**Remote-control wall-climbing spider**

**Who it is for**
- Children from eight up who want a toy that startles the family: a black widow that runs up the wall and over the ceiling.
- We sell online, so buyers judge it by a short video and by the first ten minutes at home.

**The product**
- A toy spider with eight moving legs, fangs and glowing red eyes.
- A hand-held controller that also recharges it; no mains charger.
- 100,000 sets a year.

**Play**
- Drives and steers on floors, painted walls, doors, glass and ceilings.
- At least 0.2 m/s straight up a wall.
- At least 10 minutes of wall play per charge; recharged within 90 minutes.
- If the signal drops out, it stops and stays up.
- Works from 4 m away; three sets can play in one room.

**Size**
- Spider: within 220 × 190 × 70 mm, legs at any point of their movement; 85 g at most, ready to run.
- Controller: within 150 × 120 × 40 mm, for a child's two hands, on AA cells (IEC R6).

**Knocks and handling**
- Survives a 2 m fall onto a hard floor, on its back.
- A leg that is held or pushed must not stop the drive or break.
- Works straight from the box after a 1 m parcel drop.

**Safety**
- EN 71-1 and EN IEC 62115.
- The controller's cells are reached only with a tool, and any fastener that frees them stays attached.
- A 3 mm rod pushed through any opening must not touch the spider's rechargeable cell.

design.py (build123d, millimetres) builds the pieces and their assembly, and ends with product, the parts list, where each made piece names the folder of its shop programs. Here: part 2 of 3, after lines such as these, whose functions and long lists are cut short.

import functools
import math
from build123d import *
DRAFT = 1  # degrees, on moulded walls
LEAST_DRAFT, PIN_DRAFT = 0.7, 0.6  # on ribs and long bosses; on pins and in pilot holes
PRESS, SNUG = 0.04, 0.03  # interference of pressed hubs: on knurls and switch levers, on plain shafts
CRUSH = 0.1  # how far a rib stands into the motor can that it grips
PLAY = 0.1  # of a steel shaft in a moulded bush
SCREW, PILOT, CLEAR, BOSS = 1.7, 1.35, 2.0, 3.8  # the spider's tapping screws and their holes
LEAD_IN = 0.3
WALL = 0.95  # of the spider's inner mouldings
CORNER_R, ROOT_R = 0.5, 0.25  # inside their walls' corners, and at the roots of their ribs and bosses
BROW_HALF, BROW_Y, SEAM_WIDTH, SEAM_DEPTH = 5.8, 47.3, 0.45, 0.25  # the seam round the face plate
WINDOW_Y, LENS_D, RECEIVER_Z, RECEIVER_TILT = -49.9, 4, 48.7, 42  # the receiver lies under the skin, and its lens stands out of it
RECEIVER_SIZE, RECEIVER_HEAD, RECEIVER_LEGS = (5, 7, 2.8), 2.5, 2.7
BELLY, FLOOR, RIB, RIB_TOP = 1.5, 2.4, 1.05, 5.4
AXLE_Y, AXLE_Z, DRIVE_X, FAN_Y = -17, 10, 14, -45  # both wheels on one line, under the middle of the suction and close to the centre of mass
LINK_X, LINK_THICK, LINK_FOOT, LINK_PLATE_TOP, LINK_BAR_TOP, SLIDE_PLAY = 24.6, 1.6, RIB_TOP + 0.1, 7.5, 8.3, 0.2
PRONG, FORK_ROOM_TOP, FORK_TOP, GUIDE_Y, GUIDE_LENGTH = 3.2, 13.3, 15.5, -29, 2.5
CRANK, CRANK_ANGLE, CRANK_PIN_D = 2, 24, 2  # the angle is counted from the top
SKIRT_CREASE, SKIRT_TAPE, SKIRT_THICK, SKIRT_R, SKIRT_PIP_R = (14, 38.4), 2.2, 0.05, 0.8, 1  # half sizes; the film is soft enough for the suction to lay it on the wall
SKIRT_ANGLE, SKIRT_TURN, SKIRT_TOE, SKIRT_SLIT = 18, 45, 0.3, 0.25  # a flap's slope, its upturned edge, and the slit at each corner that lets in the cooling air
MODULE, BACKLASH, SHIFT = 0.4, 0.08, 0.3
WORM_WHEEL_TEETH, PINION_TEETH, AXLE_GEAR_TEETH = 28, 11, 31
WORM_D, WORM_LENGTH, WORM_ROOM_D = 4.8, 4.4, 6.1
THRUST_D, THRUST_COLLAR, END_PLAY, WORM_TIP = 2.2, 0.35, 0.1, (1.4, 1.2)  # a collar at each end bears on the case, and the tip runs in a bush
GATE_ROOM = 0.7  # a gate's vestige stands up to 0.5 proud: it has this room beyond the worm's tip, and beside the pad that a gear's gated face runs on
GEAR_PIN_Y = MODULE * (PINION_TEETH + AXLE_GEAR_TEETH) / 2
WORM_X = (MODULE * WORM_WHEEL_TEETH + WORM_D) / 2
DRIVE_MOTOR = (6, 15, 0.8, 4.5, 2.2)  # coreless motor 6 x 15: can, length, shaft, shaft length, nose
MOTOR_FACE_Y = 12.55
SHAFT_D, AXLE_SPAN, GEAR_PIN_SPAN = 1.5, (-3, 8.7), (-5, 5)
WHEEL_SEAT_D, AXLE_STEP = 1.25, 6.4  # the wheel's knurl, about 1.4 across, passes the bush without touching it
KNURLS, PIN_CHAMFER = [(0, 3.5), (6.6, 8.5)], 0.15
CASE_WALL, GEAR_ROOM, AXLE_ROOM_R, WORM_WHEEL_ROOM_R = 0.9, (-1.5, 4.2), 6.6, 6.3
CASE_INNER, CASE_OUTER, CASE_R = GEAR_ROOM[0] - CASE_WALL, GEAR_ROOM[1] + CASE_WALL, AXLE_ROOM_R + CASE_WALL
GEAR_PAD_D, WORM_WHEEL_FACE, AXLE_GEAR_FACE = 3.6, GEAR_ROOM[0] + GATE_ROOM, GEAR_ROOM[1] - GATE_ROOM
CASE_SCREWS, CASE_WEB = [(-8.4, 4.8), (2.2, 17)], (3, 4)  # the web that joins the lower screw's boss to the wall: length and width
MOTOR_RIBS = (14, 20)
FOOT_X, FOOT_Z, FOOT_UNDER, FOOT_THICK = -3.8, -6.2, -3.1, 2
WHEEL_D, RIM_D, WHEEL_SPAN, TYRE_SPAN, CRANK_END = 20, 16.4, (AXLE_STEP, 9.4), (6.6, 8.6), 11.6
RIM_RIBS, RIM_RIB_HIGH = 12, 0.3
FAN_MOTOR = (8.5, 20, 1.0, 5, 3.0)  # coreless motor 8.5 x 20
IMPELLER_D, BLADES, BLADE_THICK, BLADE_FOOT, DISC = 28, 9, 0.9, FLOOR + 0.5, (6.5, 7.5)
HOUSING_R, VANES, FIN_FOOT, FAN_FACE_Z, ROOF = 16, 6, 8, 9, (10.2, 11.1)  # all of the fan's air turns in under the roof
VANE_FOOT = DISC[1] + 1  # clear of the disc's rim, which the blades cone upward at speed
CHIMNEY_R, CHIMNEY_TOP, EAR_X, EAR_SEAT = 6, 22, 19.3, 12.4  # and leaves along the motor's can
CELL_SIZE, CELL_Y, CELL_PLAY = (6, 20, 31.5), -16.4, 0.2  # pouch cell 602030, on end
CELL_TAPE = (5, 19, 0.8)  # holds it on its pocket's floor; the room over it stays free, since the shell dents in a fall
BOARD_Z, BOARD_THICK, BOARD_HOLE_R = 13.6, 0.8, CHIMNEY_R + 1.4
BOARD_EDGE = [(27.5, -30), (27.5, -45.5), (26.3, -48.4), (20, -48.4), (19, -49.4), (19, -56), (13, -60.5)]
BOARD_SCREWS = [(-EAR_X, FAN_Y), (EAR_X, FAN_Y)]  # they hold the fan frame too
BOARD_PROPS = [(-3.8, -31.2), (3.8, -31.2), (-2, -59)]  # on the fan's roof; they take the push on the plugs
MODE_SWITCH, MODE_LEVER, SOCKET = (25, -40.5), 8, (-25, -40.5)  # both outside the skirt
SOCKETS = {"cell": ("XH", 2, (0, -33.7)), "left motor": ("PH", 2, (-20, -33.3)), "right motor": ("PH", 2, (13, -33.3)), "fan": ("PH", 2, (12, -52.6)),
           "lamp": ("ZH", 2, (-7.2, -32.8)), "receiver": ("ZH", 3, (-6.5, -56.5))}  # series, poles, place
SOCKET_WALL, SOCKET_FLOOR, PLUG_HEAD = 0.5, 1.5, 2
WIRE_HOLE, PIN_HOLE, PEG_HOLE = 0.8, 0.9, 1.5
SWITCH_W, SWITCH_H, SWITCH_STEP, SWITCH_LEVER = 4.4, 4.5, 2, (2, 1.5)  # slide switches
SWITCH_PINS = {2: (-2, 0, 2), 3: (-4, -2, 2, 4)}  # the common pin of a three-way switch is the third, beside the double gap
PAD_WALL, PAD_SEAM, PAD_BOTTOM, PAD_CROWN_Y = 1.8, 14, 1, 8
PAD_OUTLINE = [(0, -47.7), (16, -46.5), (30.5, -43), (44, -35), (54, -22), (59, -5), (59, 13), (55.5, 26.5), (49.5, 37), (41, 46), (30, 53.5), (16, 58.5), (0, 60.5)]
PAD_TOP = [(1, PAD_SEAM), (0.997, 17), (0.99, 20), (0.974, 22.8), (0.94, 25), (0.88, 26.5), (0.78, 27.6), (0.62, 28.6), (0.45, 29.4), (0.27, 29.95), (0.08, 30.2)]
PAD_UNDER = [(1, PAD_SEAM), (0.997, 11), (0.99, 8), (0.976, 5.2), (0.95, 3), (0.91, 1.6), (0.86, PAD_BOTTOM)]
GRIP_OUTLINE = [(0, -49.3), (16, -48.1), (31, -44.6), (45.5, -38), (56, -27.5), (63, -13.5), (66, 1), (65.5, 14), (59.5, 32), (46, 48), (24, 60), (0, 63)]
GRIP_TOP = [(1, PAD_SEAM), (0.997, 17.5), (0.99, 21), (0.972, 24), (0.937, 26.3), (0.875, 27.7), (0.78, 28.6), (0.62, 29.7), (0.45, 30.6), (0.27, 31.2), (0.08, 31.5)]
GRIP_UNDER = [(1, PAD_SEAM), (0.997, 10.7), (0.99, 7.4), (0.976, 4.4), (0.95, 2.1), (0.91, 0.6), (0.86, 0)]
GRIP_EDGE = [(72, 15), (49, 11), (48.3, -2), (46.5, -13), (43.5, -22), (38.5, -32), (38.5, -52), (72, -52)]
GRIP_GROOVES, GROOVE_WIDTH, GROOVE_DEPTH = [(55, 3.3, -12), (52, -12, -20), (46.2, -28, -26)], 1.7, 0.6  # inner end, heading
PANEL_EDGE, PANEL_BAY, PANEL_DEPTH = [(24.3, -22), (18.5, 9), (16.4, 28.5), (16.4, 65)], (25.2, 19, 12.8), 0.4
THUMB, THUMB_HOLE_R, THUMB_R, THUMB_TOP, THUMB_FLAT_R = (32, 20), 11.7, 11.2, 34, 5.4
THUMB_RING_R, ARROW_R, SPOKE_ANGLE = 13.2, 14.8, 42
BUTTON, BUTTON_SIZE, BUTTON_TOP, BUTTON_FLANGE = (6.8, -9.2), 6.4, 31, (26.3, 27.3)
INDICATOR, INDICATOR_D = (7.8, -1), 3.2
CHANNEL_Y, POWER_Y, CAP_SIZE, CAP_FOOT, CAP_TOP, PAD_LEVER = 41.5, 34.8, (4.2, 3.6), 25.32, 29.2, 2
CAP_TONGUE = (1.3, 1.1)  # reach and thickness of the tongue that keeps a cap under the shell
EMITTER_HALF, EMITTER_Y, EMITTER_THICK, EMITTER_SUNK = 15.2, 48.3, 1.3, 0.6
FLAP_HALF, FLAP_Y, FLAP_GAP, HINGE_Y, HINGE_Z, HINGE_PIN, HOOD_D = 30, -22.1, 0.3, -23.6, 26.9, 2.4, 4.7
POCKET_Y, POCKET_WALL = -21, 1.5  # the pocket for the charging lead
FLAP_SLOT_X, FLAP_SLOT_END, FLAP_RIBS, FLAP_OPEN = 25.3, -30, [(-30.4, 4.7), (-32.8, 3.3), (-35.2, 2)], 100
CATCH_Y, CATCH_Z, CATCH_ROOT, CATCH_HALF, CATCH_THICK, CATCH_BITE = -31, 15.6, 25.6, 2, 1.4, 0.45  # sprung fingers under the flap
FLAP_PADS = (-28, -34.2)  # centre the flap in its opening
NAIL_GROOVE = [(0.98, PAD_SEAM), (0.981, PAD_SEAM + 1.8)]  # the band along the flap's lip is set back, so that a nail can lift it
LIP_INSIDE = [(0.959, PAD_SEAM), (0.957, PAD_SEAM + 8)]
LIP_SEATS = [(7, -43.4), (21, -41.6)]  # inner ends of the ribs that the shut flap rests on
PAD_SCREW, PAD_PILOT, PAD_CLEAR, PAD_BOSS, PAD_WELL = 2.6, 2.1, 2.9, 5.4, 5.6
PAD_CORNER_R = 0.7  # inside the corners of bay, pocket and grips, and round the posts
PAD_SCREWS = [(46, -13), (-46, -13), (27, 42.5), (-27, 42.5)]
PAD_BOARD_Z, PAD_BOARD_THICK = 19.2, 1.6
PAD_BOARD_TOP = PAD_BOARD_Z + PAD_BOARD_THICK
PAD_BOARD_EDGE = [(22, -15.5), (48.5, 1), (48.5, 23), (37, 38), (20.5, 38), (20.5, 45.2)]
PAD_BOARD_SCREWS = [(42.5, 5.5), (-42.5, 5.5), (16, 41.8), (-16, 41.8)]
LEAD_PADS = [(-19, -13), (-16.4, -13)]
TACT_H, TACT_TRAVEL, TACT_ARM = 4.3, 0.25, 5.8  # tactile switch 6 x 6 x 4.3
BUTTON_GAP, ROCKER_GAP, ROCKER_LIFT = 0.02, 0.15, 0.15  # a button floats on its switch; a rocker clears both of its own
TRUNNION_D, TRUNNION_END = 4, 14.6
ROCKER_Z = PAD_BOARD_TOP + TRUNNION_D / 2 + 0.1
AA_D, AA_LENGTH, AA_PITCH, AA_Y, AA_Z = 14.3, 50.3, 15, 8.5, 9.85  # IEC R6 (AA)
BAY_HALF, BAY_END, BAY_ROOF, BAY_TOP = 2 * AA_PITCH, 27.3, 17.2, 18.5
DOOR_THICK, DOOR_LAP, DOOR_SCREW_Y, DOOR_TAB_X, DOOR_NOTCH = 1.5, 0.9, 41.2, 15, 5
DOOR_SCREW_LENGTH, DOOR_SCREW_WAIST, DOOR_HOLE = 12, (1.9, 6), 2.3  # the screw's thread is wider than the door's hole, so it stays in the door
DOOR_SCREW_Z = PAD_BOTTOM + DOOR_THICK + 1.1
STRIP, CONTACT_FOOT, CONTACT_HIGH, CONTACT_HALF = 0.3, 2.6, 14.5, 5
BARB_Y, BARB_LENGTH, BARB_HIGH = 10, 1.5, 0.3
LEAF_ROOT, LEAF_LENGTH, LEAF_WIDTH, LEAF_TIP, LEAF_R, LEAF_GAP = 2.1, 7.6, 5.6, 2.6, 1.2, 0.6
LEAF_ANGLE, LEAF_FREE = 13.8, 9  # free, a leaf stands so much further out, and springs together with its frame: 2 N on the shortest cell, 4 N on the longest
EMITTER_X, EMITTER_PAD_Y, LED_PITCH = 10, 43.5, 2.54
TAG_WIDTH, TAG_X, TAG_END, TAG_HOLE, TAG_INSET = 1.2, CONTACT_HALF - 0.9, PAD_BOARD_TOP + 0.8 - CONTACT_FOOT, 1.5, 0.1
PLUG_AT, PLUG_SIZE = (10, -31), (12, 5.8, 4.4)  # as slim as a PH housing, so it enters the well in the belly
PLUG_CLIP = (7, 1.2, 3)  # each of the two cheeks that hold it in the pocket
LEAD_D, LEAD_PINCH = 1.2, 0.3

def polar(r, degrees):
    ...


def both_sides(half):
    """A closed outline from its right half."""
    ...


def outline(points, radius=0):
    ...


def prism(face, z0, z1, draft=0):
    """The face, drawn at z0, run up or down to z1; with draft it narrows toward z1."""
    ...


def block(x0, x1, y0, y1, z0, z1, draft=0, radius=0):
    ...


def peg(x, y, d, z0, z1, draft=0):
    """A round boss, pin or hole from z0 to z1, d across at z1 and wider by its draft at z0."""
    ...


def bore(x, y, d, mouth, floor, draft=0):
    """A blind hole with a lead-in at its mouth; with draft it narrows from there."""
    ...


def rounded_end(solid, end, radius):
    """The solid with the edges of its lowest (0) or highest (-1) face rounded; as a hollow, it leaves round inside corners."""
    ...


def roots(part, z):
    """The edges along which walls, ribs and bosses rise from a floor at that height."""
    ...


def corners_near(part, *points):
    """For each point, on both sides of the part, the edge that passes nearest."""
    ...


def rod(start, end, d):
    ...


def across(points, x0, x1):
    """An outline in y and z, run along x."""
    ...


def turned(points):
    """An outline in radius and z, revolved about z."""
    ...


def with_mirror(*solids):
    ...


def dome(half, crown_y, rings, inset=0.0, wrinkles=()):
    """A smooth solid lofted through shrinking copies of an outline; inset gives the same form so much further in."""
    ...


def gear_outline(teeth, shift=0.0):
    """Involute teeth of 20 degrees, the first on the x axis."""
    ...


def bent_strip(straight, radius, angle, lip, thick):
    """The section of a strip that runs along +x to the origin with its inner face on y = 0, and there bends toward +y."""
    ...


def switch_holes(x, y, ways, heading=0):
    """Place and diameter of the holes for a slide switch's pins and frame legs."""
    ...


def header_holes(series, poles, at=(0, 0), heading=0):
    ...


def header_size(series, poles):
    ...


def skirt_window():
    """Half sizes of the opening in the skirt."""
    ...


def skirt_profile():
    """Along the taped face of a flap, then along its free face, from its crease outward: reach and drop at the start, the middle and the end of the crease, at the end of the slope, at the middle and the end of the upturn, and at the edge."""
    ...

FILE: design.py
def make_skirt():
    """One ring of film, taped side down on z = 0: a land round its window, and four mitred flaps that slope to the wall and turn up at their edges."""
    taped, free = skirt_profile()
    reach, mitre = free[-1].X, SKIRT_SLIT / math.sqrt(2)
    with BuildPart() as skirt:
        with BuildSketch():
            Rectangle(*(2 * half for half in SKIRT_CREASE))
            RectangleRounded(*(2 * half for half in skirt_window()), SKIRT_PIP_R, mode=Mode.SUBTRACT)
        extrude(amount=SKIRT_THICK)
        with BuildSketch(Plane.XZ, mode=Mode.PRIVATE) as section:
            with BuildLine():
                for face in (taped, free):
                    ThreePointArc(*face[:3])
                    Line(*face[2:4])
                    ThreePointArc(*face[3:6])
                    Line(*face[5:])
                Line(taped[0], free[0])
                Line(taped[-1], free[-1])
            make_face()
        for turn, (out, half) in zip((0, 90, 180, 270), (SKIRT_CREASE, SKIRT_CREASE[::-1]) * 2):
            plan = [(0, half - mitre), (reach, half - mitre + reach), (reach, mitre - half - reach), (0, mitre - half)]
            flap = Solid.extrude(Pos(0, -half - reach) * section.sketch.face(), (0, 2 * (half + reach), 0)) & prism(outline(plan), -1, BELLY + 1)
            add(Rot(0, 0, turn) * Pos(out, 0) * flap.solid())
    return skirt.part


# ================================================================ spider: fan
def make_impeller():
    tip = IMPELLER_D / 2 - 0.2
    with BuildPart() as impeller:
        add(peg(0, 0, IMPELLER_D, *DISC))
        with BuildSketch(mode=Mode.PRIVATE) as blade:  # curved back against the turning
            SlotArc(Edge.make_three_point_arc(polar(6, 0), polar(9.8, -22), polar(tip - BLADE_THICK / 2, -40)), BLADE_THICK)
        for k in range(BLADES):
            add(prism(blade.sketch.face(), DISC[0], BLADE_FOOT, LEAST_DRAFT).rotate(Axis.Z, 360 * k / BLADES))
        add(peg(0, 0, 3, DISC[0], 3.8, 8))
        add(bore(0, 0, FAN_MOTOR[2] - SNUG, DISC[1], 3.8), mode=Mode.SUBTRACT)
    return impeller.part


def make_fan_frame():
    """A hood over the impeller, whose vanes lead the air inward and up a chimney round the motor."""
    can, (under, top), half = FAN_MOTOR[0], ROOF, WALL / 2
    grip_r, grip_top = can / 2 - CRUSH, CHIMNEY_TOP - 1
    chimney_root, hood_corner = (CHIMNEY_R + WALL + 0.12, top), (HOUSING_R - 0.11, under)
    fin = [(can / 2 - 1.2, FIN_FOOT), (CHIMNEY_R + half, FIN_FOOT), (CHIMNEY_R + half, CHIMNEY_TOP), (grip_r + 0.6, CHIMNEY_TOP), (grip_r, grip_top), (grip_r, FAN_FACE_Z), (can / 2 - 1.2, FAN_FACE_Z)]
    with BuildPart() as frame:
        with BuildSketch(Plane.XZ) as section:
            Polygon((HOUSING_R, FLOOR), (HOUSING_R + WALL - 0.04, FLOOR), (HOUSING_R + WALL + 0.07, under), (HOUSING_R + WALL + 0.07, top), chimney_root,
                    (CHIMNEY_R + WALL - 0.02, CHIMNEY_TOP), (CHIMNEY_R + 0.02, CHIMNEY_TOP), (CHIMNEY_R - 0.14, under), hood_corner, align=None)
            fillet([section.vertices().sort_by_distance(corner)[0] for corner in (chimney_root, hood_corner)], CORNER_R)
        revolve(axis=Axis.Z)
        for k in range(VANES):
            add(block(-half, half, CHIMNEY_R, HOUSING_R + half, under, VANE_FOOT).rotate(Axis.Z, 360 * k / VANES))
            if k % 2 == 0:  # three fins grip the can, and their toes carry its face
                taper = block(-half - 0.13, half + 0.13, 0, 2 * CHIMNEY_R, under, CHIMNEY_TOP, PIN_DRAFT).fuse(block(-half, half, 0, 2 * CHIMNEY_R, under, FIN_FOOT))
                add((across(fin, -1, 1) & taper).solid().rotate(Axis.Z, 360 * k / VANES))
        start, end = Vector(polar(HOUSING_R + half, 35)), Vector(LINK_X + 0.3, GUIDE_Y - FAN_Y)
        with BuildSketch(mode=Mode.PRIVATE) as arm:  # holds a link's tail down
            SlotCenterPoint((start + end) / 2, end, 1.2)
        add(with_mirror(prism(arm.face(), top, LINK_BAR_TOP + 0.15)))
        add(with_mirror(peg(EAR_X, 0, BOSS + 2 * WALL + 0.1, under, BOARD_Z, DRAFT)))  # ears, which sit over the chassis' bosses and carry the board
        add([peg(x, y - FAN_Y, 1.6, top, BOARD_Z, DRAFT) for x, y in BOARD_PROPS])
        add(with_mirror(bore(EAR_X, 0, BOSS + 0.2, under, EAR_SEAT), peg(EAR_X, 0, CLEAR, under, BOARD_Z)), mode=Mode.SUBTRACT)
    return frame.part


# ================================================================ spider: wheel drive
def case_half(side):
    """The half of the gear case on that side of its parting (1 outer, -1 inner), without its bosses' holes."""
    can, length = DRIVE_MOTOR[:2]
    face, floor = (CASE_OUTER, GEAR_ROOM[1]) if side > 0 else (CASE_INNER, GEAR_ROOM[0])
    along = lambda d, y0, y1: rod((WORM_X, y0, 0), (WORM_X, y1, 0), d)
    worm_foot, worm_head = (GEAR_PIN_Y + end * (WORM_LENGTH / 2 + THRUST_COLLAR + END_PLAY) for end in (-1, 1))
    bush_end, motor_end = worm_foot + END_PLAY - WORM_TIP[1] - GATE_ROOM, MOTOR_FACE_Y + length + 0.1
    with BuildPart() as half:
        add(rounded_end(peg(0, 0, 2 * (CASE_R - abs(face) * math.tan(math.radians(DRAFT))), 0, face, DRAFT), -1 if side > 0 else 0, CORNER_R))  # its edge clears the seat's corners
        add(peg(0, GEAR_PIN_Y, 2 * (WORM_WHEEL_ROOM_R + CASE_WALL), 0, face, DRAFT))
        for d, y0, y1 in ((can + 2 * CASE_WALL, worm_foot - CASE_WALL, motor_end + CASE_WALL), (WORM_TIP[0] + PLAY + 2 * CASE_WALL, bush_end - CASE_WALL, worm_foot)):
            add(along(d, y0, y1) & block(-20, 20, -20, 40, 0, side * 10))
        add(block(WORM_X - 3.5, WORM_X, bush_end - CASE_WALL / 2, worm_foot, 0, side * 1.4))  # ties the bush to the wall
        add([peg(x, y, BOSS + 0.2, 0, face, DRAFT) for x, y in CASE_SCREWS])
        add(Pos(*CASE_SCREWS[0]) * block(0, CASE_WEB[0], -CASE_WEB[1] / 2, CASE_WEB[1] / 2, 0, face, DRAFT))
        add([peg(0, 0, 2 * AXLE_ROOM_R, 0, floor, LEAST_DRAFT), peg(0, GEAR_PIN_Y, 2 * WORM_WHEEL_ROOM_R, 0, floor, LEAST_DRAFT)], mode=Mode.SUBTRACT)
        add([along(WORM_ROOM_D, worm_foot, worm_head), along(WORM_TIP[0] + PLAY, bush_end, worm_foot),  # the worm's room between its two thrust walls, its tip's bush
             along(DRIVE_MOTOR[2] + 0.4, worm_head, MOTOR_FACE_Y), along(DRIVE_MOTOR[4] + 1, MOTOR_FACE_Y - 0.6, MOTOR_FACE_Y),  # the motor's shaft and nose
             along(can - 2 * CRUSH, MOTOR_FACE_Y, motor_end), along(can - 1.6, motor_end, motor_end + 2)], mode=Mode.SUBTRACT)  # motor seat, way out for its leads
        ends = [MOTOR_FACE_Y, *(y + half for y in MOTOR_RIBS for half in (-0.3, 0.3)), motor_end]
        add([along(can + PLAY, *run) for run in zip(ends[::2], ends[1::2])], mode=Mode.SUBTRACT)  # leaves two ribs that pinch the can
    return half.part


def make_outer_case():
    pad_face = AXLE_GEAR_FACE + END_PLAY
    with BuildPart() as case:
        add(case_half(1))
        add([peg(0, y, 3.6, CASE_OUTER, WHEEL_SPAN[0] - clear) for y, clear in ((0, 0.15), (GEAR_PIN_Y, 0.3))])
        add(peg(0, 0, GEAR_PAD_D, GEAR_ROOM[1], pad_face, DRAFT))  # the axle gear runs on this pad
        add([bore(0, 0, SHAFT_D + PLAY, pad_face, WHEEL_SPAN[0]), bore(0, GEAR_PIN_Y, SHAFT_D + PLAY, GEAR_ROOM[1], GEAR_PIN_SPAN[1] + 0.15)], mode=Mode.SUBTRACT)  # the pin's bush is blind
        add([peg(x, y, PILOT, 0, CASE_OUTER) for x, y in CASE_SCREWS], mode=Mode.SUBTRACT)
        add([peg(x, y, 2.9, 0, 0.7) for x, y in CASE_SCREWS], mode=Mode.SUBTRACT)  # sockets for the other half's spigots
    return case.part


def make_inner_case():
    pad_face = WORM_WHEEL_FACE - END_PLAY
    with BuildPart() as case:
        add(case_half(-1))
        add([peg(0, y, 3.4, CASE_INNER, end, DRAFT) for y, end in ((0, AXLE_SPAN[0] - 1), (GEAR_PIN_Y, GEAR_PIN_SPAN[0] - 0.5))])
        add([peg(x, y, 2.8, 0, 0.6) for x, y in CASE_SCREWS])
        add(block(FOOT_X - 2.2, FOOT_X + 2.2, FOOT_UNDER, FOOT_UNDER + FOOT_THICK, CASE_INNER, FOOT_Z - 2, 0.5))  # foot, slotted for its screw
        add(block(FOOT_X, 0, FOOT_UNDER + 0.5, FOOT_UNDER + FOOT_THICK - 0.2, CASE_INNER, AXLE_SPAN[0] - 1))
        add([block(FOOT_X - CLEAR / 2, FOOT_X + CLEAR / 2, FOOT_UNDER - 1, 0, FOOT_Z, FOOT_Z - 3),
             rod((FOOT_X, FOOT_UNDER - 1, FOOT_Z), (FOOT_X, 0, FOOT_Z), CLEAR)], mode=Mode.SUBTRACT)
        add(peg(0, GEAR_PIN_Y, GEAR_PAD_D, GEAR_ROOM[0], pad_face, DRAFT))  # the middle gear runs on this pad
        add([bore(0, 0, SHAFT_D + PLAY, GEAR_ROOM[0], AXLE_SPAN[0] - 0.15), bore(0, GEAR_PIN_Y, SHAFT_D - SNUG, pad_face, GEAR_PIN_SPAN[0])], mode=Mode.SUBTRACT)
        add([peg(x, y, CLEAR - 0.1, 1, CASE_INNER) for x, y in CASE_SCREWS], mode=Mode.SUBTRACT)
    return case.part


def make_worm():
    """Single start, right-handed; z = 0 is where the thread begins, on the motor's side."""
    lead, pitch_r = math.pi * MODULE, WORM_D / 2
    root, tip, collar_end = pitch_r - 1.25 * MODULE, pitch_r + 0.9 * MODULE, WORM_LENGTH + THRUST_COLLAR
    half_gap = lambda r: (lead / 2 + BACKLASH / 4) / 2 + (r - pitch_r) * math.tan(math.radians(20))
    gap = Face(Wire.make_polygon([(r, 0, s * half_gap(r)) for r, s in ((root, -1), (tip + 0.1, -1), (tip + 0.1, 1), (root, 1))]))
    turn = Solid.sweep(gap, Wire([Edge.make_helix(lead, lead, pitch_r)]), is_frenet=True)
    with BuildPart() as worm:
        add(peg(0, 0, 2 * tip, 0, WORM_LENGTH).rotate(Axis.Z, 45))
        for k in range(-3, 3):
            add(Pos(0, 0, WORM_LENGTH / 2 + k * lead) * turn, mode=Mode.SUBTRACT)
        add([peg(0, 0, THRUST_D, -THRUST_COLLAR, collar_end), peg(0, 0, WORM_TIP[0], collar_end, collar_end + WORM_TIP[1])])
        add(bore(0, 0, DRIVE_MOTOR[2] - SNUG, -THRUST_COLLAR, WORM_LENGTH - 0.8), mode=Mode.SUBTRACT)
    return worm.part


def make_middle_gear():
    low, high = WORM_WHEEL_FACE, GEAR_ROOM[1] - END_PLAY
    with BuildPart() as gear:
        add(prism(gear_outline(WORM_WHEEL_TEETH), low, 1.1))
        add(prism(gear_outline(PINION_TEETH, SHIFT), 1.1, high - 0.2))
        add(peg(0, 0, 3.4, 0, high))
        add(bore(0, 0, SHAFT_D + PLAY, low, high), mode=Mode.SUBTRACT)
    return gear.part


def make_axle_gear():
    low, high = GEAR_ROOM[0] + END_PLAY, AXLE_GEAR_FACE
    with BuildPart() as gear:
        add(prism(gear_outline(AXLE_GEAR_TEETH, -SHIFT), 1.5, high))
        add(peg(0, 0, 8.8, 1.5, high - 1, 3), mode=Mode.SUBTRACT)  # cored out to a web
        add(peg(0, 0, 3.6, high, low, DRAFT))
        add(bore(0, 0, SHAFT_D - PRESS, low, high), mode=Mode.SUBTRACT)
    return gear.part


def axle_profile():
    """Radius and z, from the inner end to the wheel's."""
    (low, high), r, seat = AXLE_SPAN, SHAFT_D / 2, WHEEL_SEAT_D / 2
    return [(0, low), (r - PIN_CHAMFER, low), (r, low + PIN_CHAMFER), (r, AXLE_STEP - PIN_CHAMFER), (seat, AXLE_STEP), (seat, high - PIN_CHAMFER), (seat - PIN_CHAMFER, high), (0, high)]


def make_axle():
    with BuildPart() as axle:
        add(turned(axle_profile()))  # knurled under gear and wheel
    return axle.part


def make_gear_pin():
    with BuildPart() as pin:  # ISO 2338
        add(peg(0, 0, SHAFT_D, 0, GEAR_PIN_SPAN[1] - GEAR_PIN_SPAN[0]))
        chamfer(pin.edges().filter_by(GeomType.CIRCLE), PIN_CHAMFER)
    return pin.part


def make_wheel():
    (z0, z1), (edge, flange), r = WHEEL_SPAN, TYRE_SPAN, RIM_D / 2
    with BuildPart() as wheel:
        add(turned([(0, z0), (1.9, z0), (2, z1 - 1.1), (r - 1, z1 - 1.1), (r - 0.9, edge), (r - LEAD_IN, edge), (r, edge + LEAD_IN), (r, flange),
                    (r + 0.6, flange), (r + 0.6, z1), (0, z1)]))  # hub, web, and rim with a flange for the tyre
        add([peg(*polar(r + RIM_RIB_HIGH - 0.5, 360 * (k + 0.5) / RIM_RIBS), 0.7, flange, edge + 0.4, 5) for k in range(RIM_RIBS)])  # ribs that key the tyre
        add(peg(0, CRANK, CRANK_PIN_D, z1, CRANK_END))
        chamfer(wheel.edges().sort_by(Axis.Z)[-1], LEAD_IN)
        add(bore(0, 0, WHEEL_SEAT_D - PRESS, z0, AXLE_SPAN[1]), mode=Mode.SUBTRACT)
    return wheel.part


def make_tyre():
    z0, z1 = TYRE_SPAN
    with BuildPart() as tyre:
        add(peg(0, 0, WHEEL_D, z0, z1))
        fillet(tyre.edges().filter_by(GeomType.CIRCLE), 0.5)
        add(peg(0, 0, RIM_D - 0.2, z0, z1), mode=Mode.SUBTRACT)  # stretched over the rim and its ribs
    return tyre.part


# ================================================================ spider: board and bought parts
def board_holes():
    sockets = [hole for socket in SOCKETS.values() for hole in header_holes(*socket)] + header_holes("PH", 2, SOCKET, 90)
    return [(0, FAN_Y, 2 * BOARD_HOLE_R), *((x, y, CLEAR) for x, y in BOARD_SCREWS), *switch_holes(*MODE_SWITCH, 3, 90), *sockets]


def bare_board(edge, thick, holes):
    with BuildPart() as board:
        add(prism(outline(edge), 0, thick))
        add([peg(x, y, d, 0, thick) for x, y, d in holes], mode=Mode.SUBTRACT)
    return board.part


def make_spider_board():
    return bare_board(both_sides(BOARD_EDGE), BOARD_THICK, board_holes())


def make_motor_can(can, length, shaft, _, nose):
    with BuildPart() as motor:
        add(peg(0, 0, can, 0, -length))
        fillet(motor.edges().group_by(Axis.Z)[-1], 0.4)
        add(peg(0, 0, nose, 0, 0.5))
        add([peg(0, 0, can - 1, -length, 0.4 - length), peg(0, 0, shaft + 0.06, 0.5, 2 - length)], mode=Mode.SUBTRACT)
    return motor.part


def make_motor_shaft(_, length, shaft, reach, __):
    with BuildPart() as rotor:
        add(peg(0, 0, shaft, 3 - length, reach))
        chamfer(rotor.edges().group_by(Axis.Z)[-1], 0.1)
    return rotor.part


def make_cell():
    thick, wide, high = CELL_SIZE
    with BuildPart() as cell:
        add(rounded_end(block(-thick / 2, thick / 2, -wide / 2, wide / 2, 0, high - 4.5, radius=1.5), 0, CORNER_R))
        add(block(-1.8, 1.8, 0.8 - wide / 2, wide / 2 - 0.8, high - 4.5, high))  # protection board under tape
    return cell.part


def make_cell_tape():
    wide, long, thick = CELL_TAPE
    with BuildPart() as tape:
        with BuildSketch():
            RectangleRounded(wide, long, 1)
        extrude(amount=thick)
    return tape.part


def make_slide_switch(ways, pin_length):
    long, run = 2 * SWITCH_PINS[ways][-1] + 4.6, SWITCH_STEP * (ways - 1) + SWITCH_LEVER[0]
    with BuildPart() as body:
        add(block(-long / 2, long / 2, -SWITCH_W / 2, SWITCH_W / 2, 0, SWITCH_H))
        add(block(-run / 2 - 0.02, run / 2 + 0.02, -SWITCH_LEVER[1] / 2 - 0.1, SWITCH_LEVER[1] / 2 + 0.1, SWITCH_H - 1, SWITCH_H), mode=Mode.SUBTRACT)
        for x, y, d in switch_holes(0, 0, ways):
            half = (0.3, 0.2) if d == PIN_HOLE else (0.15, 0.55)
            add(block(x - half[0], x + half[0], -half[1], half[1], 0, -pin_length))
    return body.part


def make_switch_lever(proud):
    with BuildPart() as lever:
        add(block(-SWITCH_LEVER[0] / 2, SWITCH_LEVER[0] / 2, -SWITCH_LEVER[1] / 2, SWITCH_LEVER[1] / 2, SWITCH_H - 0.95, SWITCH_H + proud))
    return lever.part


def make_socket(series, poles):
    long, wide, high = header_size(series, poles)
    with BuildPart() as socket:
        add(block(-long / 2, long / 2, -wide / 2, wide / 2, 0, high))
        add([block(SOCKET_WALL - long / 2, long / 2 - SOCKET_WALL, SOCKET_WALL - wide / 2, wide / 2 - SOCKET_WALL, SOCKET_FLOOR, high),
             block(-0.6, 0.6, 0, wide, SOCKET_FLOOR + 1, high)], mode=Mode.SUBTRACT)  # mouth and keyway
        add([peg(x, 0, d - 0.2, -2, high - 1) for x, _, d in header_holes(series, poles)])
    return socket.part


def make_lead_plug(series, poles):
    """As it sits in its socket."""
    long, wide, high = header_size(series, poles)
    with BuildPart() as plug:
        add(block(SOCKET_WALL - long / 2, long / 2 - SOCKET_WALL, SOCKET_WALL - wide / 2, wide / 2 - SOCKET_WALL, SOCKET_FLOOR, high))
        add([block(-long / 2, long / 2, SOCKET_WALL - wide / 2, wide / 2, high, high + PLUG_HEAD), block(-0.5, 0.5, 0, wide / 2, SOCKET_FLOOR + 1.2, high)])  # grip and key
        add([peg(x, 0, d - 0.2 - SNUG, SOCKET_FLOOR, high) for x, _, d in header_holes(series, poles)], mode=Mode.SUBTRACT)
    return plug.part


def make_receiver():
    wide, long, thick = RECEIVER_SIZE
    with BuildPart() as receiver:
        add(block(-wide / 2, wide / 2, RECEIVER_HEAD - long, RECEIVER_HEAD, 0, -thick))
        add(Solid.make_sphere(LENS_D / 2, angle1=0))
        add([block(x - 0.2, x + 0.2, RECEIVER_HEAD - long, RECEIVER_HEAD - long - RECEIVER_LEGS, -1.6, -2) for x in (-1.9, 0, 1.9)])
    return receiver.part


def make_lamp():
    with BuildPart() as lamp:
        add([peg(0, 0, 3.8, 0, 1), peg(0, 0, 3, 1, 5.15)])
        fillet(lamp.edges().sort_by(Axis.Z)[-1], 1.4)
        add([block(x - 0.25, x + 0.25, -0.25, 0.25, 0, -4) for x in (-1.25, 1.25)])
    return lamp.part


def make_screw(d, length, washer=0, waist=None):
    """A pan-head tapping screw with a cross recess; it may have a washer formed under its head, or a waist (diameter, length) that keeps it captive."""
    head, high = round(1.9 * d, 1), 0.83 * d
    neck = [(d / 2, -waist[1]), (waist[0] / 2, -waist[1]), (waist[0] / 2, 0)] if waist else [(d / 2, 0)]
    with BuildPart() as screw:
        add(turned([(0, -length), (0.1 * d, -length), (d / 2, (0.4 if waist else 0.8) * d - length), *neck, (head / 2, 0), (head / 2, 0.58 * high), (0.34 * head, high), (0, high)]))
        if washer:
            add(peg(0, 0, washer, 0, 0.4))
        with Locations((0, 0, high)):
            for turn in (0, 90):
                Box(0.55 * head, 0.13 * head, high, rotation=(0, 0, turn), mode=Mode.SUBTRACT)
    return screw.part

# ================================================================ controller
@functools.cache
def pad(upper, inset=0.0):
    return dome(PAD_OUTLINE, PAD_CROWN_Y, PAD_TOP if upper else PAD_UNDER, inset)


@functools.cache
def grip(upper, inset=0.0):
    return dome(GRIP_OUTLINE, PAD_CROWN_Y, GRIP_TOP if upper else GRIP_UNDER, inset)


def pad_half(upper):
    """The skin of one half of the controller with its two grooved grips, still solid."""
    far = 40 if upper else -5
    with BuildPart() as half:
        add(grip(upper))
        add(with_mirror(prism(outline(GRIP_EDGE, 1.5), PAD_SEAM, far, DRAFT)), mode=Mode.INTERSECT)
        with BuildSketch(mode=Mode.PRIVATE) as grooves:
            for x, y, heading in GRIP_GROOVES:
                SlotCenterPoint(Vector(x, y) + Vector(polar(10, heading)), (x, y), GROOVE_WIDTH)
        cutters = with_mirror(*(prism(f, far, PAD_SEAM, LEAST_DRAFT) for f in grooves.faces()))
        add(Compound(cutters) - grip(upper, GROOVE_DEPTH), mode=Mode.SUBTRACT)
        add(pad(upper))
    return half.part


def pad_rooms(upper):
    """The hollows of one half: the body's, and one in each grip."""
    inside = offset(outline(GRIP_EDGE), -PAD_WALL, kind=Kind.INTERSECTION, mode=Mode.PRIVATE).face()
    return [pad(upper, PAD_WALL), *with_mirror((prism(inside, PAD_SEAM, 40 if upper else -5, DRAFT) & grip(upper, PAD_WALL)).solid())]


def thumb_places():
    """Each rocker's centre and the bearing of its trunnions: the left one rocks fore and aft, the right one sideways."""
    return [Location((-THUMB[0], THUMB[1], 0)), Location((*THUMB, 0), (0, 0, 90))]


def flap_opening():
    return block(-FLAP_HALF - FLAP_GAP - 0.15, FLAP_HALF + FLAP_GAP + 0.15, POCKET_Y, -60, PAD_SEAM, 36, LEAST_DRAFT)


def emitter_opening():
    return block(-EMITTER_HALF - 0.15, EMITTER_HALF + 0.15, EMITTER_Y, 65, PAD_SEAM, 36, LEAST_DRAFT)


def saddle(x0, x1, y, z, d, mouth=None):
    """The room for a pin that lies along x, open downward to the seam; it may flare at the height of its mouth."""
    foot = d / 2 + (z - PAD_SEAM) * math.tan(math.radians(LEAST_DRAFT))
    side = [(d / 2, z), *([(d / 2 + 0.04, mouth + 0.7), (d / 2 + 0.6, mouth), (foot + 0.6, PAD_SEAM)] if mouth else [(foot, PAD_SEAM)])]
    with BuildSketch(Plane.YZ.offset(x0)) as room:
        with BuildLine():
            Polyline(*[(y - u, v) for u, v in side], *[(y + u, v) for u, v in reversed(side)])
            ThreePointArc((y + d / 2, z), (y, z + d / 2), (y - d / 2, z))
        make_face()
    return Solid.extrude(room.sketch.face(), (x1 - x0, 0, 0))


def face_seams():
    """Fine lines on the controller's face: a ring round each thumb dome, two lines from it to the edge, and the arrows."""
    with BuildSketch() as seams:
        for side, place in zip((-1, 1), thumb_places()):
            with Locations(place):
                Circle(THUMB_RING_R + SEAM_WIDTH)
                Circle(THUMB_RING_R, mode=Mode.SUBTRACT)
                with PolarLocations(ARROW_R + 0.6, 2, 90):
                    RegularPolygon(1.4, 3)
            with Locations(Location((side * THUMB[0], THUMB[1], 0), (0, 0, 90 - side * (90 - SPOKE_ANGLE)))):
                with Locations((THUMB_RING_R + 0.1, 1.3), (THUMB_RING_R + 0.1, -1.3)):
                    Rectangle(14, SEAM_WIDTH, align=(Align.MIN, Align.CENTER))
    return seams.faces()


def make_upper_shell():
    side_x, inner = FLAP_HALF + FLAP_GAP, pad(True, PAD_WALL / 2)
    with BuildPart() as shell:
        add(pad_half(True))
        with BuildSketch(mode=Mode.PRIVATE) as panel:
            Polygon(*both_sides(PANEL_EDGE), align=None)
            with Locations((PANEL_BAY[0], PANEL_BAY[1]), (-PANEL_BAY[0], PANEL_BAY[1])):
                Circle(PANEL_BAY[2], mode=Mode.SUBTRACT)
        add(prism(panel.face(), PAD_SEAM, 40) - pad(True, PANEL_DEPTH), mode=Mode.SUBTRACT)
        for seam in face_seams():
            add(prism(seam, 22, 40) - pad(True, SEAM_DEPTH), mode=Mode.SUBTRACT)
        add(block(-side_x - 1.2, side_x + 1.2, HINGE_Y - 2, POCKET_Y + 1.1, 26, 40, radius=2.4) & pad(True, -0.4))  # bead behind the flap, which curves into the hoods
        add(pad_rooms(True), mode=Mode.SUBTRACT)
        # walls of the lead's pocket, and the hoods over the flap's pins
        walls = [block(-side_x - 1, side_x + 1, POCKET_Y - 0.5, POCKET_Y + POCKET_WALL, 30, BAY_TOP + 0.1, LEAST_DRAFT),
                 *with_mirror(block(side_x - 1, side_x + POCKET_WALL + 0.2, HINGE_Y, -50, 30, PAD_SEAM, LEAST_DRAFT),
                              block(side_x - 1, side_x + 4, HINGE_Y - 2.9, HINGE_Y + 2.9, 30, 22, LEAST_DRAFT))]
        add([wall & inner for wall in walls])
        for corner in ((FLAP_HALF / 2, POCKET_Y + POCKET_WALL, HINGE_Z), (side_x + POCKET_WALL, CATCH_Y, CATCH_ROOT)):  # where they meet the skin
            fillet(corners_near(shell.part, corner), PAD_CORNER_R)
        with BuildPart(mode=Mode.PRIVATE) as hood:
            add(rod((side_x - 0.6, HINGE_Y, HINGE_Z), (side_x + 3.9, HINGE_Y, HINGE_Z), HOOD_D))
            fillet(hood.edges().filter_by(GeomType.CIRCLE).sort_by(Axis.X)[-1], 1)
        add(with_mirror(hood.solid()))
        add([flap_opening(), emitter_opening()], mode=Mode.SUBTRACT)
        add(with_mirror(saddle(side_x - 2, side_x + 2.75, HINGE_Y, HINGE_Z, HINGE_PIN + 0.2, 22)), mode=Mode.SUBTRACT)
        add(with_mirror(saddle(side_x - 1, side_x + POCKET_WALL + 1, CATCH_Y, CATCH_Z, 1.7)), mode=Mode.SUBTRACT)  # notches for the flap's nibs
        add(block(LEAD_PADS[0][0] - 0.2, LEAD_PADS[1][0] + 0.2, POCKET_Y - 1, POCKET_Y + 2, BAY_TOP, BAY_TOP + LEAD_D - LEAD_PINCH), mode=Mode.SUBTRACT)  # grips the charging lead
        # forks of the rockers, stops of the window, screw bosses
        for place in thumb_places():
            for x0, x1 in ((THUMB_HOLE_R + 0.1, THUMB_HOLE_R + 1.7), (-THUMB_HOLE_R - 1.7, -THUMB_HOLE_R - 0.1)):
                fork = block(x0, x1, -3.9, 3.9, 30, PAD_BOARD_TOP + 0.4, LEAST_DRAFT) - saddle(x0 - 1, x1 + 1, 0, ROCKER_Z + ROCKER_LIFT, TRUNNION_D + 0.2, PAD_BOARD_TOP + 0.4)
                add(place * fork & inner)
        add([rib & inner for rib in with_mirror(block(EMITTER_HALF + 3, EMITTER_HALF + 4.4, EMITTER_Y + 4, 65, 30, PAD_SEAM + 1, LEAST_DRAFT))])
        add([peg(x, y, PAD_BOSS - 0.2, 30, PAD_SEAM, LEAST_DRAFT) & inner for x, y in PAD_SCREWS])
        add([peg(x, y, PAD_BOSS - 0.2, PAD_SEAM, PAD_SEAM - 1) for x, y in PAD_SCREWS])
        add([bore(x, y, PAD_PILOT, PAD_SEAM - 1, PAD_SEAM + 11, PIN_DRAFT) for x, y in PAD_SCREWS], mode=Mode.SUBTRACT)
        # holes for the controls
        key, cap_x, cap_y = BUTTON_SIZE / 2 + 0.2, CAP_SIZE[0] / 2 + 0.2, CAP_SIZE[1] / 2 + 0.3
        add(with_mirror(peg(*THUMB, 2 * THUMB_HOLE_R, 22, 40)), mode=Mode.SUBTRACT)
        add(with_mirror(peg(*INDICATOR, INDICATOR_D, 22, 40)), mode=Mode.SUBTRACT)
        add(with_mirror(block(BUTTON[0] - key, BUTTON[0] + key, BUTTON[1] - key, BUTTON[1] + key, 22, 40, radius=1.1)), mode=Mode.SUBTRACT)
        add([block(-cap_x - run, cap_x + run, y - cap_y, y + cap_y, 22, 40, radius=0.5) for y, run in ((CHANNEL_Y, SWITCH_STEP), (POWER_Y, SWITCH_STEP / 2))], mode=Mode.SUBTRACT)
    return shell.part


def tag_places():
    """Where the solder tags of the two end contacts come up through the bay's roof and the board."""
    return [(side * 1.5 * AA_PITCH + TAG_X, AA_Y + BAY_END - TAG_INSET) for side in (-1, 1)]


def make_lower_shell():
    side_x, inner, floor = FLAP_HALF + FLAP_GAP, pad(False, PAD_WALL / 2), PAD_BOTTOM + PAD_WALL
    y0, y1, seat = AA_Y - BAY_END, AA_Y + BAY_END, PAD_BOTTOM + DOOR_THICK
    lap, thread_foot, screw_tip = DOOR_LAP + 0.15, DOOR_SCREW_Z + DOOR_SCREW_WAIST[1] - 0.2, DOOR_SCREW_Z + DOOR_SCREW_LENGTH
    with BuildPart() as shell:
        add(pad_half(False))
        add(Compound(with_mirror(block(side_x - SEAM_WIDTH, side_x, -50, -30, PAD_SEAM, 2))) - pad(False, SEAM_DEPTH), mode=Mode.SUBTRACT)
        add(pad_rooms(False), mode=Mode.SUBTRACT)
        fillet(corners_near(shell.part, (GRIP_OUTLINE[7][0] - PAD_WALL, GRIP_EDGE[1][1], PAD_SEAM - 4)), PAD_CORNER_R)  # front wall of each grip
        # battery bay, on a plinth that carries the door's seat, and the side walls of the charging lead's pocket
        add(block(-BAY_HALF - 1.7, BAY_HALF + 1.7, POCKET_Y, y1 + 1.7, floor - 0.5, BAY_TOP, LEAST_DRAFT))
        add([wall & inner for wall in with_mirror(block(side_x, side_x + POCKET_WALL + 0.2, POCKET_Y + 0.5, -50, 0, PAD_SEAM, LEAST_DRAFT))])
        fillet(corners_near(shell.part, (0, POCKET_Y, floor), (side_x, POCKET_Y, PAD_SEAM / 2), (side_x, HINGE_Y, floor), (side_x, LIP_SEATS[1][1] + PAD_WALL, PAD_SEAM / 2)), PAD_CORNER_R)
        add([block(-BAY_HALF - 2.7, BAY_HALF + 2.7, y0 - 1.5, y1 + 2.7, floor - 0.5, seat + 1.5), block(-6.8, 6.8, y1, DOOR_SCREW_Y + 6, floor - 0.5, seat + 1.5)])
        fillet(roots(shell.part, seat + 1.5), PAD_CORNER_R)
        fillet(corners_near(shell.part, (BAY_HALF + 2.7, AA_Y, floor)), PAD_CORNER_R)
        add([peg(0, DOOR_SCREW_Y, 11, floor, seat + 3.8, DRAFT), peg(0, DOOR_SCREW_Y, PAD_BOSS - 0.4, floor, screw_tip + 2, DRAFT)])
        add(block(-BAY_HALF - 0.15, BAY_HALF + 0.15, y0 - 0.15, y1 + 0.15, seat, BAY_ROOF, PIN_DRAFT), mode=Mode.SUBTRACT)
        fillet(corners_near(shell.part, (BAY_HALF, AA_Y, BAY_ROOF)), PAD_CORNER_R)  # the contacts stand in the corners at its ends
        for y, way, places in ((y0, 1, (-BAY_HALF, 0, BAY_HALF)), (y1, -1, (-BAY_HALF, -AA_PITCH, AA_PITCH, BAY_HALF))):
            for x in places:  # T-shaped ribs, behind which the contacts slide
                stem, cheek = AA_PITCH / 2 - CONTACT_HALF - 0.05, AA_PITCH / 2 - CONTACT_HALF + 1.2
                limit = lambda v: max(-BAY_HALF - 0.6, min(BAY_HALF + 0.6, v))
                add([block(limit(x - stem), limit(x + stem), y - way * 0.5, y + way * 1.3, BAY_ROOF, seat + 0.2, PIN_DRAFT),
                     block(limit(x - cheek), limit(x + cheek), y + way * 0.8, y + way * 2, BAY_ROOF, seat + 0.2, PIN_DRAFT)])
        for x in (-AA_PITCH, 0, AA_PITCH):  # ridges between the cells
            add(Pos(x, 0, 0) * Solid.extrude(Face(Wire.make_polygon([(u, y0 + 8, z) for u, z in ((-2.2, BAY_ROOF), (-0.4, AA_Z + 2.4), (0.4, AA_Z + 2.4), (2.2, BAY_ROOF))])), (0, 1.2, 0)))
            add(Pos(x, 0, 0) * Solid.extrude(Face(Wire.make_polygon([(u, y1 - 8, z) for u, z in ((-2.2, BAY_ROOF), (-0.4, AA_Z + 2.4), (0.4, AA_Z + 2.4), (2.2, BAY_ROOF))])), (0, -1.2, 0)))
        add([block(-BAY_HALF - lap, BAY_HALF + lap, y0 - lap, y1 + lap, 0, seat), block(-5.15, 5.15, y1, DOOR_SCREW_Y + 4.65, 0, seat),
             peg(0, DOOR_SCREW_Y, 8.2, 0, seat + 2.3, DRAFT), bore(0, DOOR_SCREW_Y, PAD_CLEAR, seat + 2.3, thread_foot, PIN_DRAFT),
             bore(0, DOOR_SCREW_Y, PAD_PILOT, thread_foot, screw_tip + 0.7, PIN_DRAFT)], mode=Mode.SUBTRACT)
        add(block(BAY_HALF, BAY_HALF + DOOR_LAP + GATE_ROOM, AA_Y - DOOR_NOTCH / 2, AA_Y + DOOR_NOTCH / 2, 0, seat), mode=Mode.SUBTRACT)  # room for the vestige of the door's gate
        for near, low in ((POCKET_Y, 0), (POCKET_Y - 1, floor)):  # windows for the door's tabs, and room for their hooks
            add(with_mirror(block(DOOR_TAB_X - 4.2, DOOR_TAB_X + 4.2, near, y0, low, floor + 1.8)), mode=Mode.SUBTRACT)
        add([block(x - 1.1, x + 1.1, y - 0.9, y + TAG_INSET, BAY_ROOF, BAY_TOP) for x, y in tag_places()], mode=Mode.SUBTRACT)
        # in the pocket: posts under the flap's pins, seats of its lip, and the clip of the plug
        add(with_mirror(block(side_x + 0.1, side_x + 2.4, HINGE_Y - HINGE_PIN / 2, HINGE_Y + HINGE_PIN / 2, floor - 0.3, HINGE_Z - HINGE_PIN / 2 - 0.1, PIN_DRAFT)))
        add([rib & inner for x, y in LIP_SEATS for rib in with_mirror(block(x - 0.8, x + 0.8, -50, y, 0, PAD_SEAM, LEAST_DRAFT))])
        (x, y), (long, thick, high), grip_y = PLUG_AT, PLUG_CLIP, (PLUG_SIZE[1] - PRESS) / 2
        for side in (-1, 1):
            add(across([(y + side * v, floor + z) for v, z in ((grip_y, -0.3), (grip_y + thick, -0.3), (grip_y + thick, high), (grip_y + LEAD_IN, high), (grip_y, high - 0.5))], x - long / 2, x + long / 2))
        # seats of board and window, screw posts
        add([peg(x, y, PAD_BOSS - 0.7, 0, PAD_BOARD_Z, LEAST_DRAFT).cut(block(-70, 70, -70, 70, -1, floor - 0.5)) for x, y in PAD_BOARD_SCREWS])
        fillet(corners_near(shell.part, *((x, y + PAD_BOSS / 2, floor) for x, y in PAD_BOARD_SCREWS[::2]), (0, DOOR_SCREW_Y + PAD_BOSS / 2, seat + 3.8)), PAD_CORNER_R)  # roots of the posts
        add([bore(x, y, PAD_PILOT, PAD_BOARD_Z, PAD_BOARD_Z - 14, PIN_DRAFT) for x, y in PAD_BOARD_SCREWS], mode=Mode.SUBTRACT)
        add(with_mirror(peg(BUTTON[0], BUTTON[1], 3, BAY_TOP, PAD_BOARD_Z), peg(BAY_HALF - 2, THUMB[1], 3, BAY_TOP, PAD_BOARD_Z)))
        add([rib & inner for rib in with_mirror(block(EMITTER_HALF - 2.6, EMITTER_HALF - 0.6, EMITTER_Y + 5, 65, 0, PAD_SEAM, LEAST_DRAFT))])
        add(with_mirror(block(EMITTER_HALF - 2.3, EMITTER_HALF - 0.9, EMITTER_Y + 5.4, EMITTER_Y + 7.1, PAD_SEAM, PAD_SEAM + 2)))
        add([peg(x, y, PAD_WELL + 2.8, PAD_BOTTOM + 0.6, PAD_SEAM, DRAFT) for x, y in PAD_SCREWS])
        for x, y in PAD_SCREWS:
            add([peg(x, y, PAD_WELL, -1, PAD_SEAM - 2.8, DRAFT), peg(x, y, PAD_CLEAR, 0, PAD_SEAM), bore(x, y, PAD_BOSS, PAD_SEAM, PAD_SEAM - 1)], mode=Mode.SUBTRACT)
    return shell.part


def lip(rings):
    """All that lies outside these rings at the controller's near edge."""
    return block(-FLAP_HALF - 2, FLAP_HALF + 2, -55, -37, rings[0][1], rings[-1][1]) - dome(PAD_OUTLINE, PAD_CROWN_Y, rings)


def make_flap():
    with BuildPart() as flap:
        add(pad(True))
        add(Compound([block(-half, half, y - 0.45, y + 0.45, 24, 40, radius=0.4) for y, half in FLAP_RIBS]) & pad(True, -0.4))
        add(pad(True, PAD_WALL) - lip(LIP_INSIDE), mode=Mode.SUBTRACT)
        add(lip(NAIL_GROOVE), mode=Mode.SUBTRACT)
        finger = block(FLAP_HALF - CATCH_THICK - 0.05, FLAP_HALF + 1, CATCH_Y - CATCH_HALF, CATCH_Y + CATCH_HALF, 30, CATCH_Z - 1.3, LEAST_DRAFT)
        add(with_mirror((finger & pad(True, PAD_WALL / 2)).solid()))
        pads = with_mirror(*(peg(FLAP_HALF - 0.3, y, 0.9, 22, 31, LEAST_DRAFT) for y in FLAP_PADS))
        add(block(-FLAP_HALF - 0.15, FLAP_HALF + 0.15, FLAP_Y + 0.15, -60, PAD_SEAM + 0.05, 36, LEAST_DRAFT).fuse(*pads), mode=Mode.INTERSECT)
        add(with_mirror(block(FLAP_SLOT_X - 0.9, FLAP_SLOT_X + 0.9, FLAP_Y + 2, FLAP_SLOT_END, 20, 40, radius=0.85)), mode=Mode.SUBTRACT)  # let the pins' arms spring
        add(with_mirror(rod((FLAP_SLOT_X + 1.2, HINGE_Y, HINGE_Z), (FLAP_HALF + 0.1, HINGE_Y, HINGE_Z), 3.4),
                        rod((FLAP_HALF, HINGE_Y, HINGE_Z), (FLAP_HALF + 2.6, HINGE_Y, HINGE_Z), HINGE_PIN)))
        chamfer([e for e in flap.edges().filter_by(GeomType.CIRCLE) if abs(e.arc_center.X) > FLAP_HALF + 2.5], LEAD_IN)
        add(with_mirror(Solid.make_cone(1.2, 0.3, FLAP_GAP + 0.15 + CATCH_BITE, Plane((FLAP_HALF, CATCH_Y, CATCH_Z), z_dir=(1, 0, 0)))))  # nibs, ramped at 45 degrees
    return flap.part


def make_emitter_window():
    with BuildPart() as window:
        add(pad(True, PAD_WALL + 0.05) & block(-EMITTER_HALF - 2.9, EMITTER_HALF + 2.9, EMITTER_Y - 2.8, 65, PAD_SEAM + 0.05, 36, LEAST_DRAFT))  # flange behind the wall
        add(pad(True, EMITTER_SUNK) & block(-EMITTER_HALF, EMITTER_HALF, EMITTER_Y + 0.15, 65, PAD_SEAM + 0.05, 36, LEAST_DRAFT))
        add(pad(True, PAD_WALL + 0.05 + EMITTER_THICK), mode=Mode.SUBTRACT)
    return window.part


def make_thumb_rocker():
    """Its trunnions lie along x, on z = 0."""
    top, wall = THUMB_TOP - ROCKER_Z, 1.4
    with BuildPart() as rocker:
        with BuildSketch(Plane.XZ):
            with BuildLine():
                Polyline((THUMB_R - wall - 0.1, 3.4), (THUMB_R - wall, 0), (THUMB_R + 0.1, 0), (THUMB_R, 3.6))
                Spline((THUMB_R, 3.6), (9.6, 8), (THUMB_FLAT_R, top), tangents=[(-0.03, 1), (-1, 0.45)])
                TangentArc((0, top - 0.4), (THUMB_FLAT_R, top), tangent=(1, 0))  # dish for the thumb
                Polyline((0, top - 0.4), (0, top - 0.4 - wall), (THUMB_FLAT_R - 0.4, top - wall - 0.1))
                Spline((THUMB_R - wall - 0.1, 3.4), (8.4, 7.2), (THUMB_FLAT_R - 0.4, top - wall - 0.1), tangents=[(-0.03, 1), (-1, 0.45)])
            make_face()
        revolve(axis=Axis.Z)
        add(with_mirror(rod((THUMB_R - 1, 0, 0), (TRUNNION_END, 0, 0), TRUNNION_D)))
        chamfer([e for e in rocker.edges().filter_by(GeomType.CIRCLE) if abs(e.arc_center.X) > TRUNNION_END - 0.1], LEAD_IN)
        add([peg(0, side * TACT_ARM, 2, top - 1.5, PAD_BOARD_TOP + TACT_H + ROCKER_GAP - ROCKER_Z, DRAFT) for side in (-1, 1)])  # fingers on the two switches
    return rocker.part


def make_button():
    half, (low, high) = BUTTON_SIZE / 2, BUTTON_FLANGE
    with BuildPart() as button:
        add(block(-half, half, -half, half, high, BUTTON_TOP, DRAFT, 1))
        fillet(button.faces().sort_by(Axis.Z)[-1].edges(), 0.5)
        add(block(-half - 1, half + 1, -half - 1, half + 1, low, high, radius=1))
        add(block(1 - half, half - 1, 1 - half, half - 1, low, BUTTON_TOP - 1.2, DRAFT, 0.4), mode=Mode.SUBTRACT)
        add(peg(0, 0, 2, BUTTON_TOP - 1.2, PAD_BOARD_TOP + TACT_H + BUTTON_GAP, DRAFT))
    return button.part


def make_switch_cap():
    (long, wide), (lever_x, lever_y) = CAP_SIZE, SWITCH_LEVER
    with BuildPart() as cap:
        add(block(-long / 2, long / 2, -wide / 2, wide / 2, CAP_FOOT, CAP_TOP - 0.5, DRAFT, 0.4))
        add(block(0.5 - long / 2, long / 2 - 0.5, -wide / 2 - CAP_TONGUE[0], 0, CAP_FOOT, CAP_FOOT + CAP_TONGUE[1], radius=0.5))
        add([block(x - 0.45, x + 0.45, 0.4 - wide / 2, wide / 2 - 0.4, CAP_TOP - 0.5, CAP_TOP) for x in (-1.2, 1.2)] + [block(-0.45, 0.45, 0.4 - wide / 2, wide / 2 - 0.4, CAP_TOP - 0.5, CAP_TOP + 0.5)])
        add(block((PRESS - lever_x) / 2, (lever_x - PRESS) / 2, (PRESS - lever_y) / 2, (lever_y - PRESS) / 2, CAP_FOOT, PAD_BOARD_TOP + SWITCH_H + PAD_LEVER + 0.2), mode=Mode.SUBTRACT)
    return cap.part


def make_battery_door():
    y0, y1, seat, floor = AA_Y - BAY_END - DOOR_LAP, AA_Y + BAY_END + DOOR_LAP, PAD_BOTTOM + DOOR_THICK, PAD_BOTTOM + PAD_WALL
    with BuildPart() as door:
        add(prism(outline(both_sides([(BAY_HALF + DOOR_LAP, y0), (BAY_HALF + DOOR_LAP, y1), (5, y1), (5, DOOR_SCREW_Y + 4.5)]), 0.5), PAD_BOTTOM, seat))
        tab = [(y0 + 0.5, PAD_BOTTOM), (POCKET_Y + 0.15, PAD_BOTTOM), (POCKET_Y + 0.15, floor + 0.1), (POCKET_Y - 1, floor + 0.1), (POCKET_Y - 1, floor + 1.1),
               (POCKET_Y + 0.4, floor + 1.1), (y0 - 0.15, floor + 0.4), (y0 - 0.15, seat), (y0 + 0.5, seat)]  # hooks over the floor of the lead's pocket
        add(with_mirror(across(tab, DOOR_TAB_X - 4, DOOR_TAB_X + 4)))
        add(peg(0, DOOR_SCREW_Y, 7.8, seat, seat + 2.3))
        add([peg(0, DOOR_SCREW_Y, PAD_WELL - 0.2, PAD_BOTTOM, DOOR_SCREW_Z), bore(0, DOOR_SCREW_Y, DOOR_HOLE, DOOR_SCREW_Z, seat + 2.3)], mode=Mode.SUBTRACT)
    return door.part


def contact_outline(leaves, tag):
    """The flat of a battery contact, anticlockwise, without its leaves: a frame that is open above each of them."""
    half, gap = max(leaves) + CONTACT_HALF, LEAF_WIDTH / 2 + LEAF_GAP
    barb = [] if tag else [(half, BARB_Y), (half + BARB_HIGH, BARB_Y), (half, BARB_Y + BARB_LENGTH)]  # bites into the bay's rib
    points = [(-half, 0), (half, 0), *barb, (half, CONTACT_HIGH)]
    if tag:
        points += [(TAG_X + TAG_WIDTH / 2, CONTACT_HIGH), (TAG_X + TAG_WIDTH / 2, TAG_END), (TAG_X - TAG_WIDTH / 2, TAG_END), (TAG_X - TAG_WIDTH / 2, CONTACT_HIGH)]
    for x in sorted(leaves, reverse=True):
        points += [(x + gap, CONTACT_HIGH), (x + gap, LEAF_ROOT - 0.4), (x - gap, LEAF_ROOT - 0.4), (x - gap, CONTACT_HIGH)]
    return points + [(-half, CONTACT_HIGH), *((-x, y) for x, y in reversed(barb))]


def contact(leaves, tag=False):
    """Its leaves are drawn as the cells press them back; free, they stand further out."""
    knee = LEAF_ROOT + LEAF_R * math.sin(math.radians(LEAF_ANGLE))
    end = knee + polar(LEAF_LENGTH, LEAF_ANGLE)[0] + 0.1
    taper = prism(outline(both_sides([(LEAF_WIDTH / 2, 0), (LEAF_WIDTH / 2, knee + 0.1), (LEAF_TIP / 2, end)])), 0, 5)
    with BuildPart(mode=Mode.PRIVATE) as leaf:
        with BuildSketch(Plane.YZ):
            with Locations((LEAF_ROOT, STRIP)):
                add(bent_strip(1, LEAF_R, LEAF_ANGLE, LEAF_LENGTH, STRIP))
        extrude(amount=LEAF_WIDTH / 2, both=True)
        add(taper, mode=Mode.INTERSECT)
    with BuildPart() as plate:
        add(prism(outline(contact_outline(leaves, tag)), 0, STRIP))
        add([Pos(x, 0) * leaf.solid() for x in leaves])
    return plate.part


def make_bridge_contact():
    return contact((-AA_PITCH / 2, AA_PITCH / 2))


def make_end_contact():
    return contact((0,), tag=True)


def emitter_holes():
    """Cathode and anode of each of the two infrared emitters, which lie under the board's front edge."""
    return [[(side * EMITTER_X + pin * LED_PITCH / 2, EMITTER_PAD_Y, PIN_HOLE) for pin in (-1, 1)] for side in (-1, 1)]


def pad_board_holes():
    return ([(x, y, PAD_CLEAR) for x, y in PAD_BOARD_SCREWS] + switch_holes(0, CHANNEL_Y, 3) + switch_holes(0, POWER_Y, 2)
            + [(x, y, TAG_HOLE) for x, y in tag_places()] + [(x, y, WIRE_HOLE) for x, y in LEAD_PADS] + sum(emitter_holes(), []))


def make_controller_board():
    return bare_board(both_sides(PAD_BOARD_EDGE), PAD_BOARD_THICK, pad_board_holes())


def tact_places():
    """The six tactile switches: back, forward, right, left, and the two buttons."""
    return [place * Pos(0, side * TACT_ARM, PAD_BOARD_TOP) for place in thumb_places() for side in (-1, 1)] + [Pos(side * BUTTON[0], BUTTON[1], PAD_BOARD_TOP) for side in (-1, 1)]


def make_tact_switch():
    with BuildPart() as body:
        add(block(-3, 3, -3, 3, 0, 3.5))
        add(peg(0, 0, 3.7, 2.2, 3.5), mode=Mode.SUBTRACT)
        add([block(sx * 3, sx * 4.5, sy * 1.9, sy * 2.6, 0, 0.3) for sx in (-1, 1) for sy in (-1, 1)])
    return body.part


def make_tact_button():
    with BuildPart() as button:
        add(peg(0, 0, 3.5, 2.2 + TACT_TRAVEL, TACT_H))
        chamfer(button.edges().sort_by(Axis.Z)[-1], 0.15)
    return button.part


def make_aa_cell():
    r = AA_D / 2
    with BuildPart() as cell:
        add(turned([(0, 0), (r - 0.4, 0), (r, 0.5), (r, 48.6), (r - 0.4, 49.1), (2.55, 49.1), (2.55, AA_LENGTH), (0, AA_LENGTH)]))
    return cell.part


def make_plug():
    long, wide, high = PLUG_SIZE
    with BuildPart() as plug:
        add(block(-long / 2, long / 2, -wide / 2, wide / 2, 0, high, radius=1))
        add([block(long / 2, long / 2 + 4.4, -2.4, 2.4, high / 2 - 1.65, high / 2 + 1.65), block(long / 2, long / 2 + 3.4, -0.5, 0.5, high / 2, high / 2 + 2.2)])  # PH nose and its key
        add([rod((long / 2 + 4.4, y, high / 2), (long / 2, y, high / 2), 0.7) for y, _, _ in header_holes("PH", 2)], mode=Mode.SUBTRACT)
    return plug.part


# ================================================================ places
UPSIDE_DOWN = Rot(180, 0, 0)
DRIVES = [Plane((side * DRIVE_X, AXLE_Y, AXLE_Z), x_dir=(0, side, 0), z_dir=(side, 0, 0)).location for side in (-1, 1)]
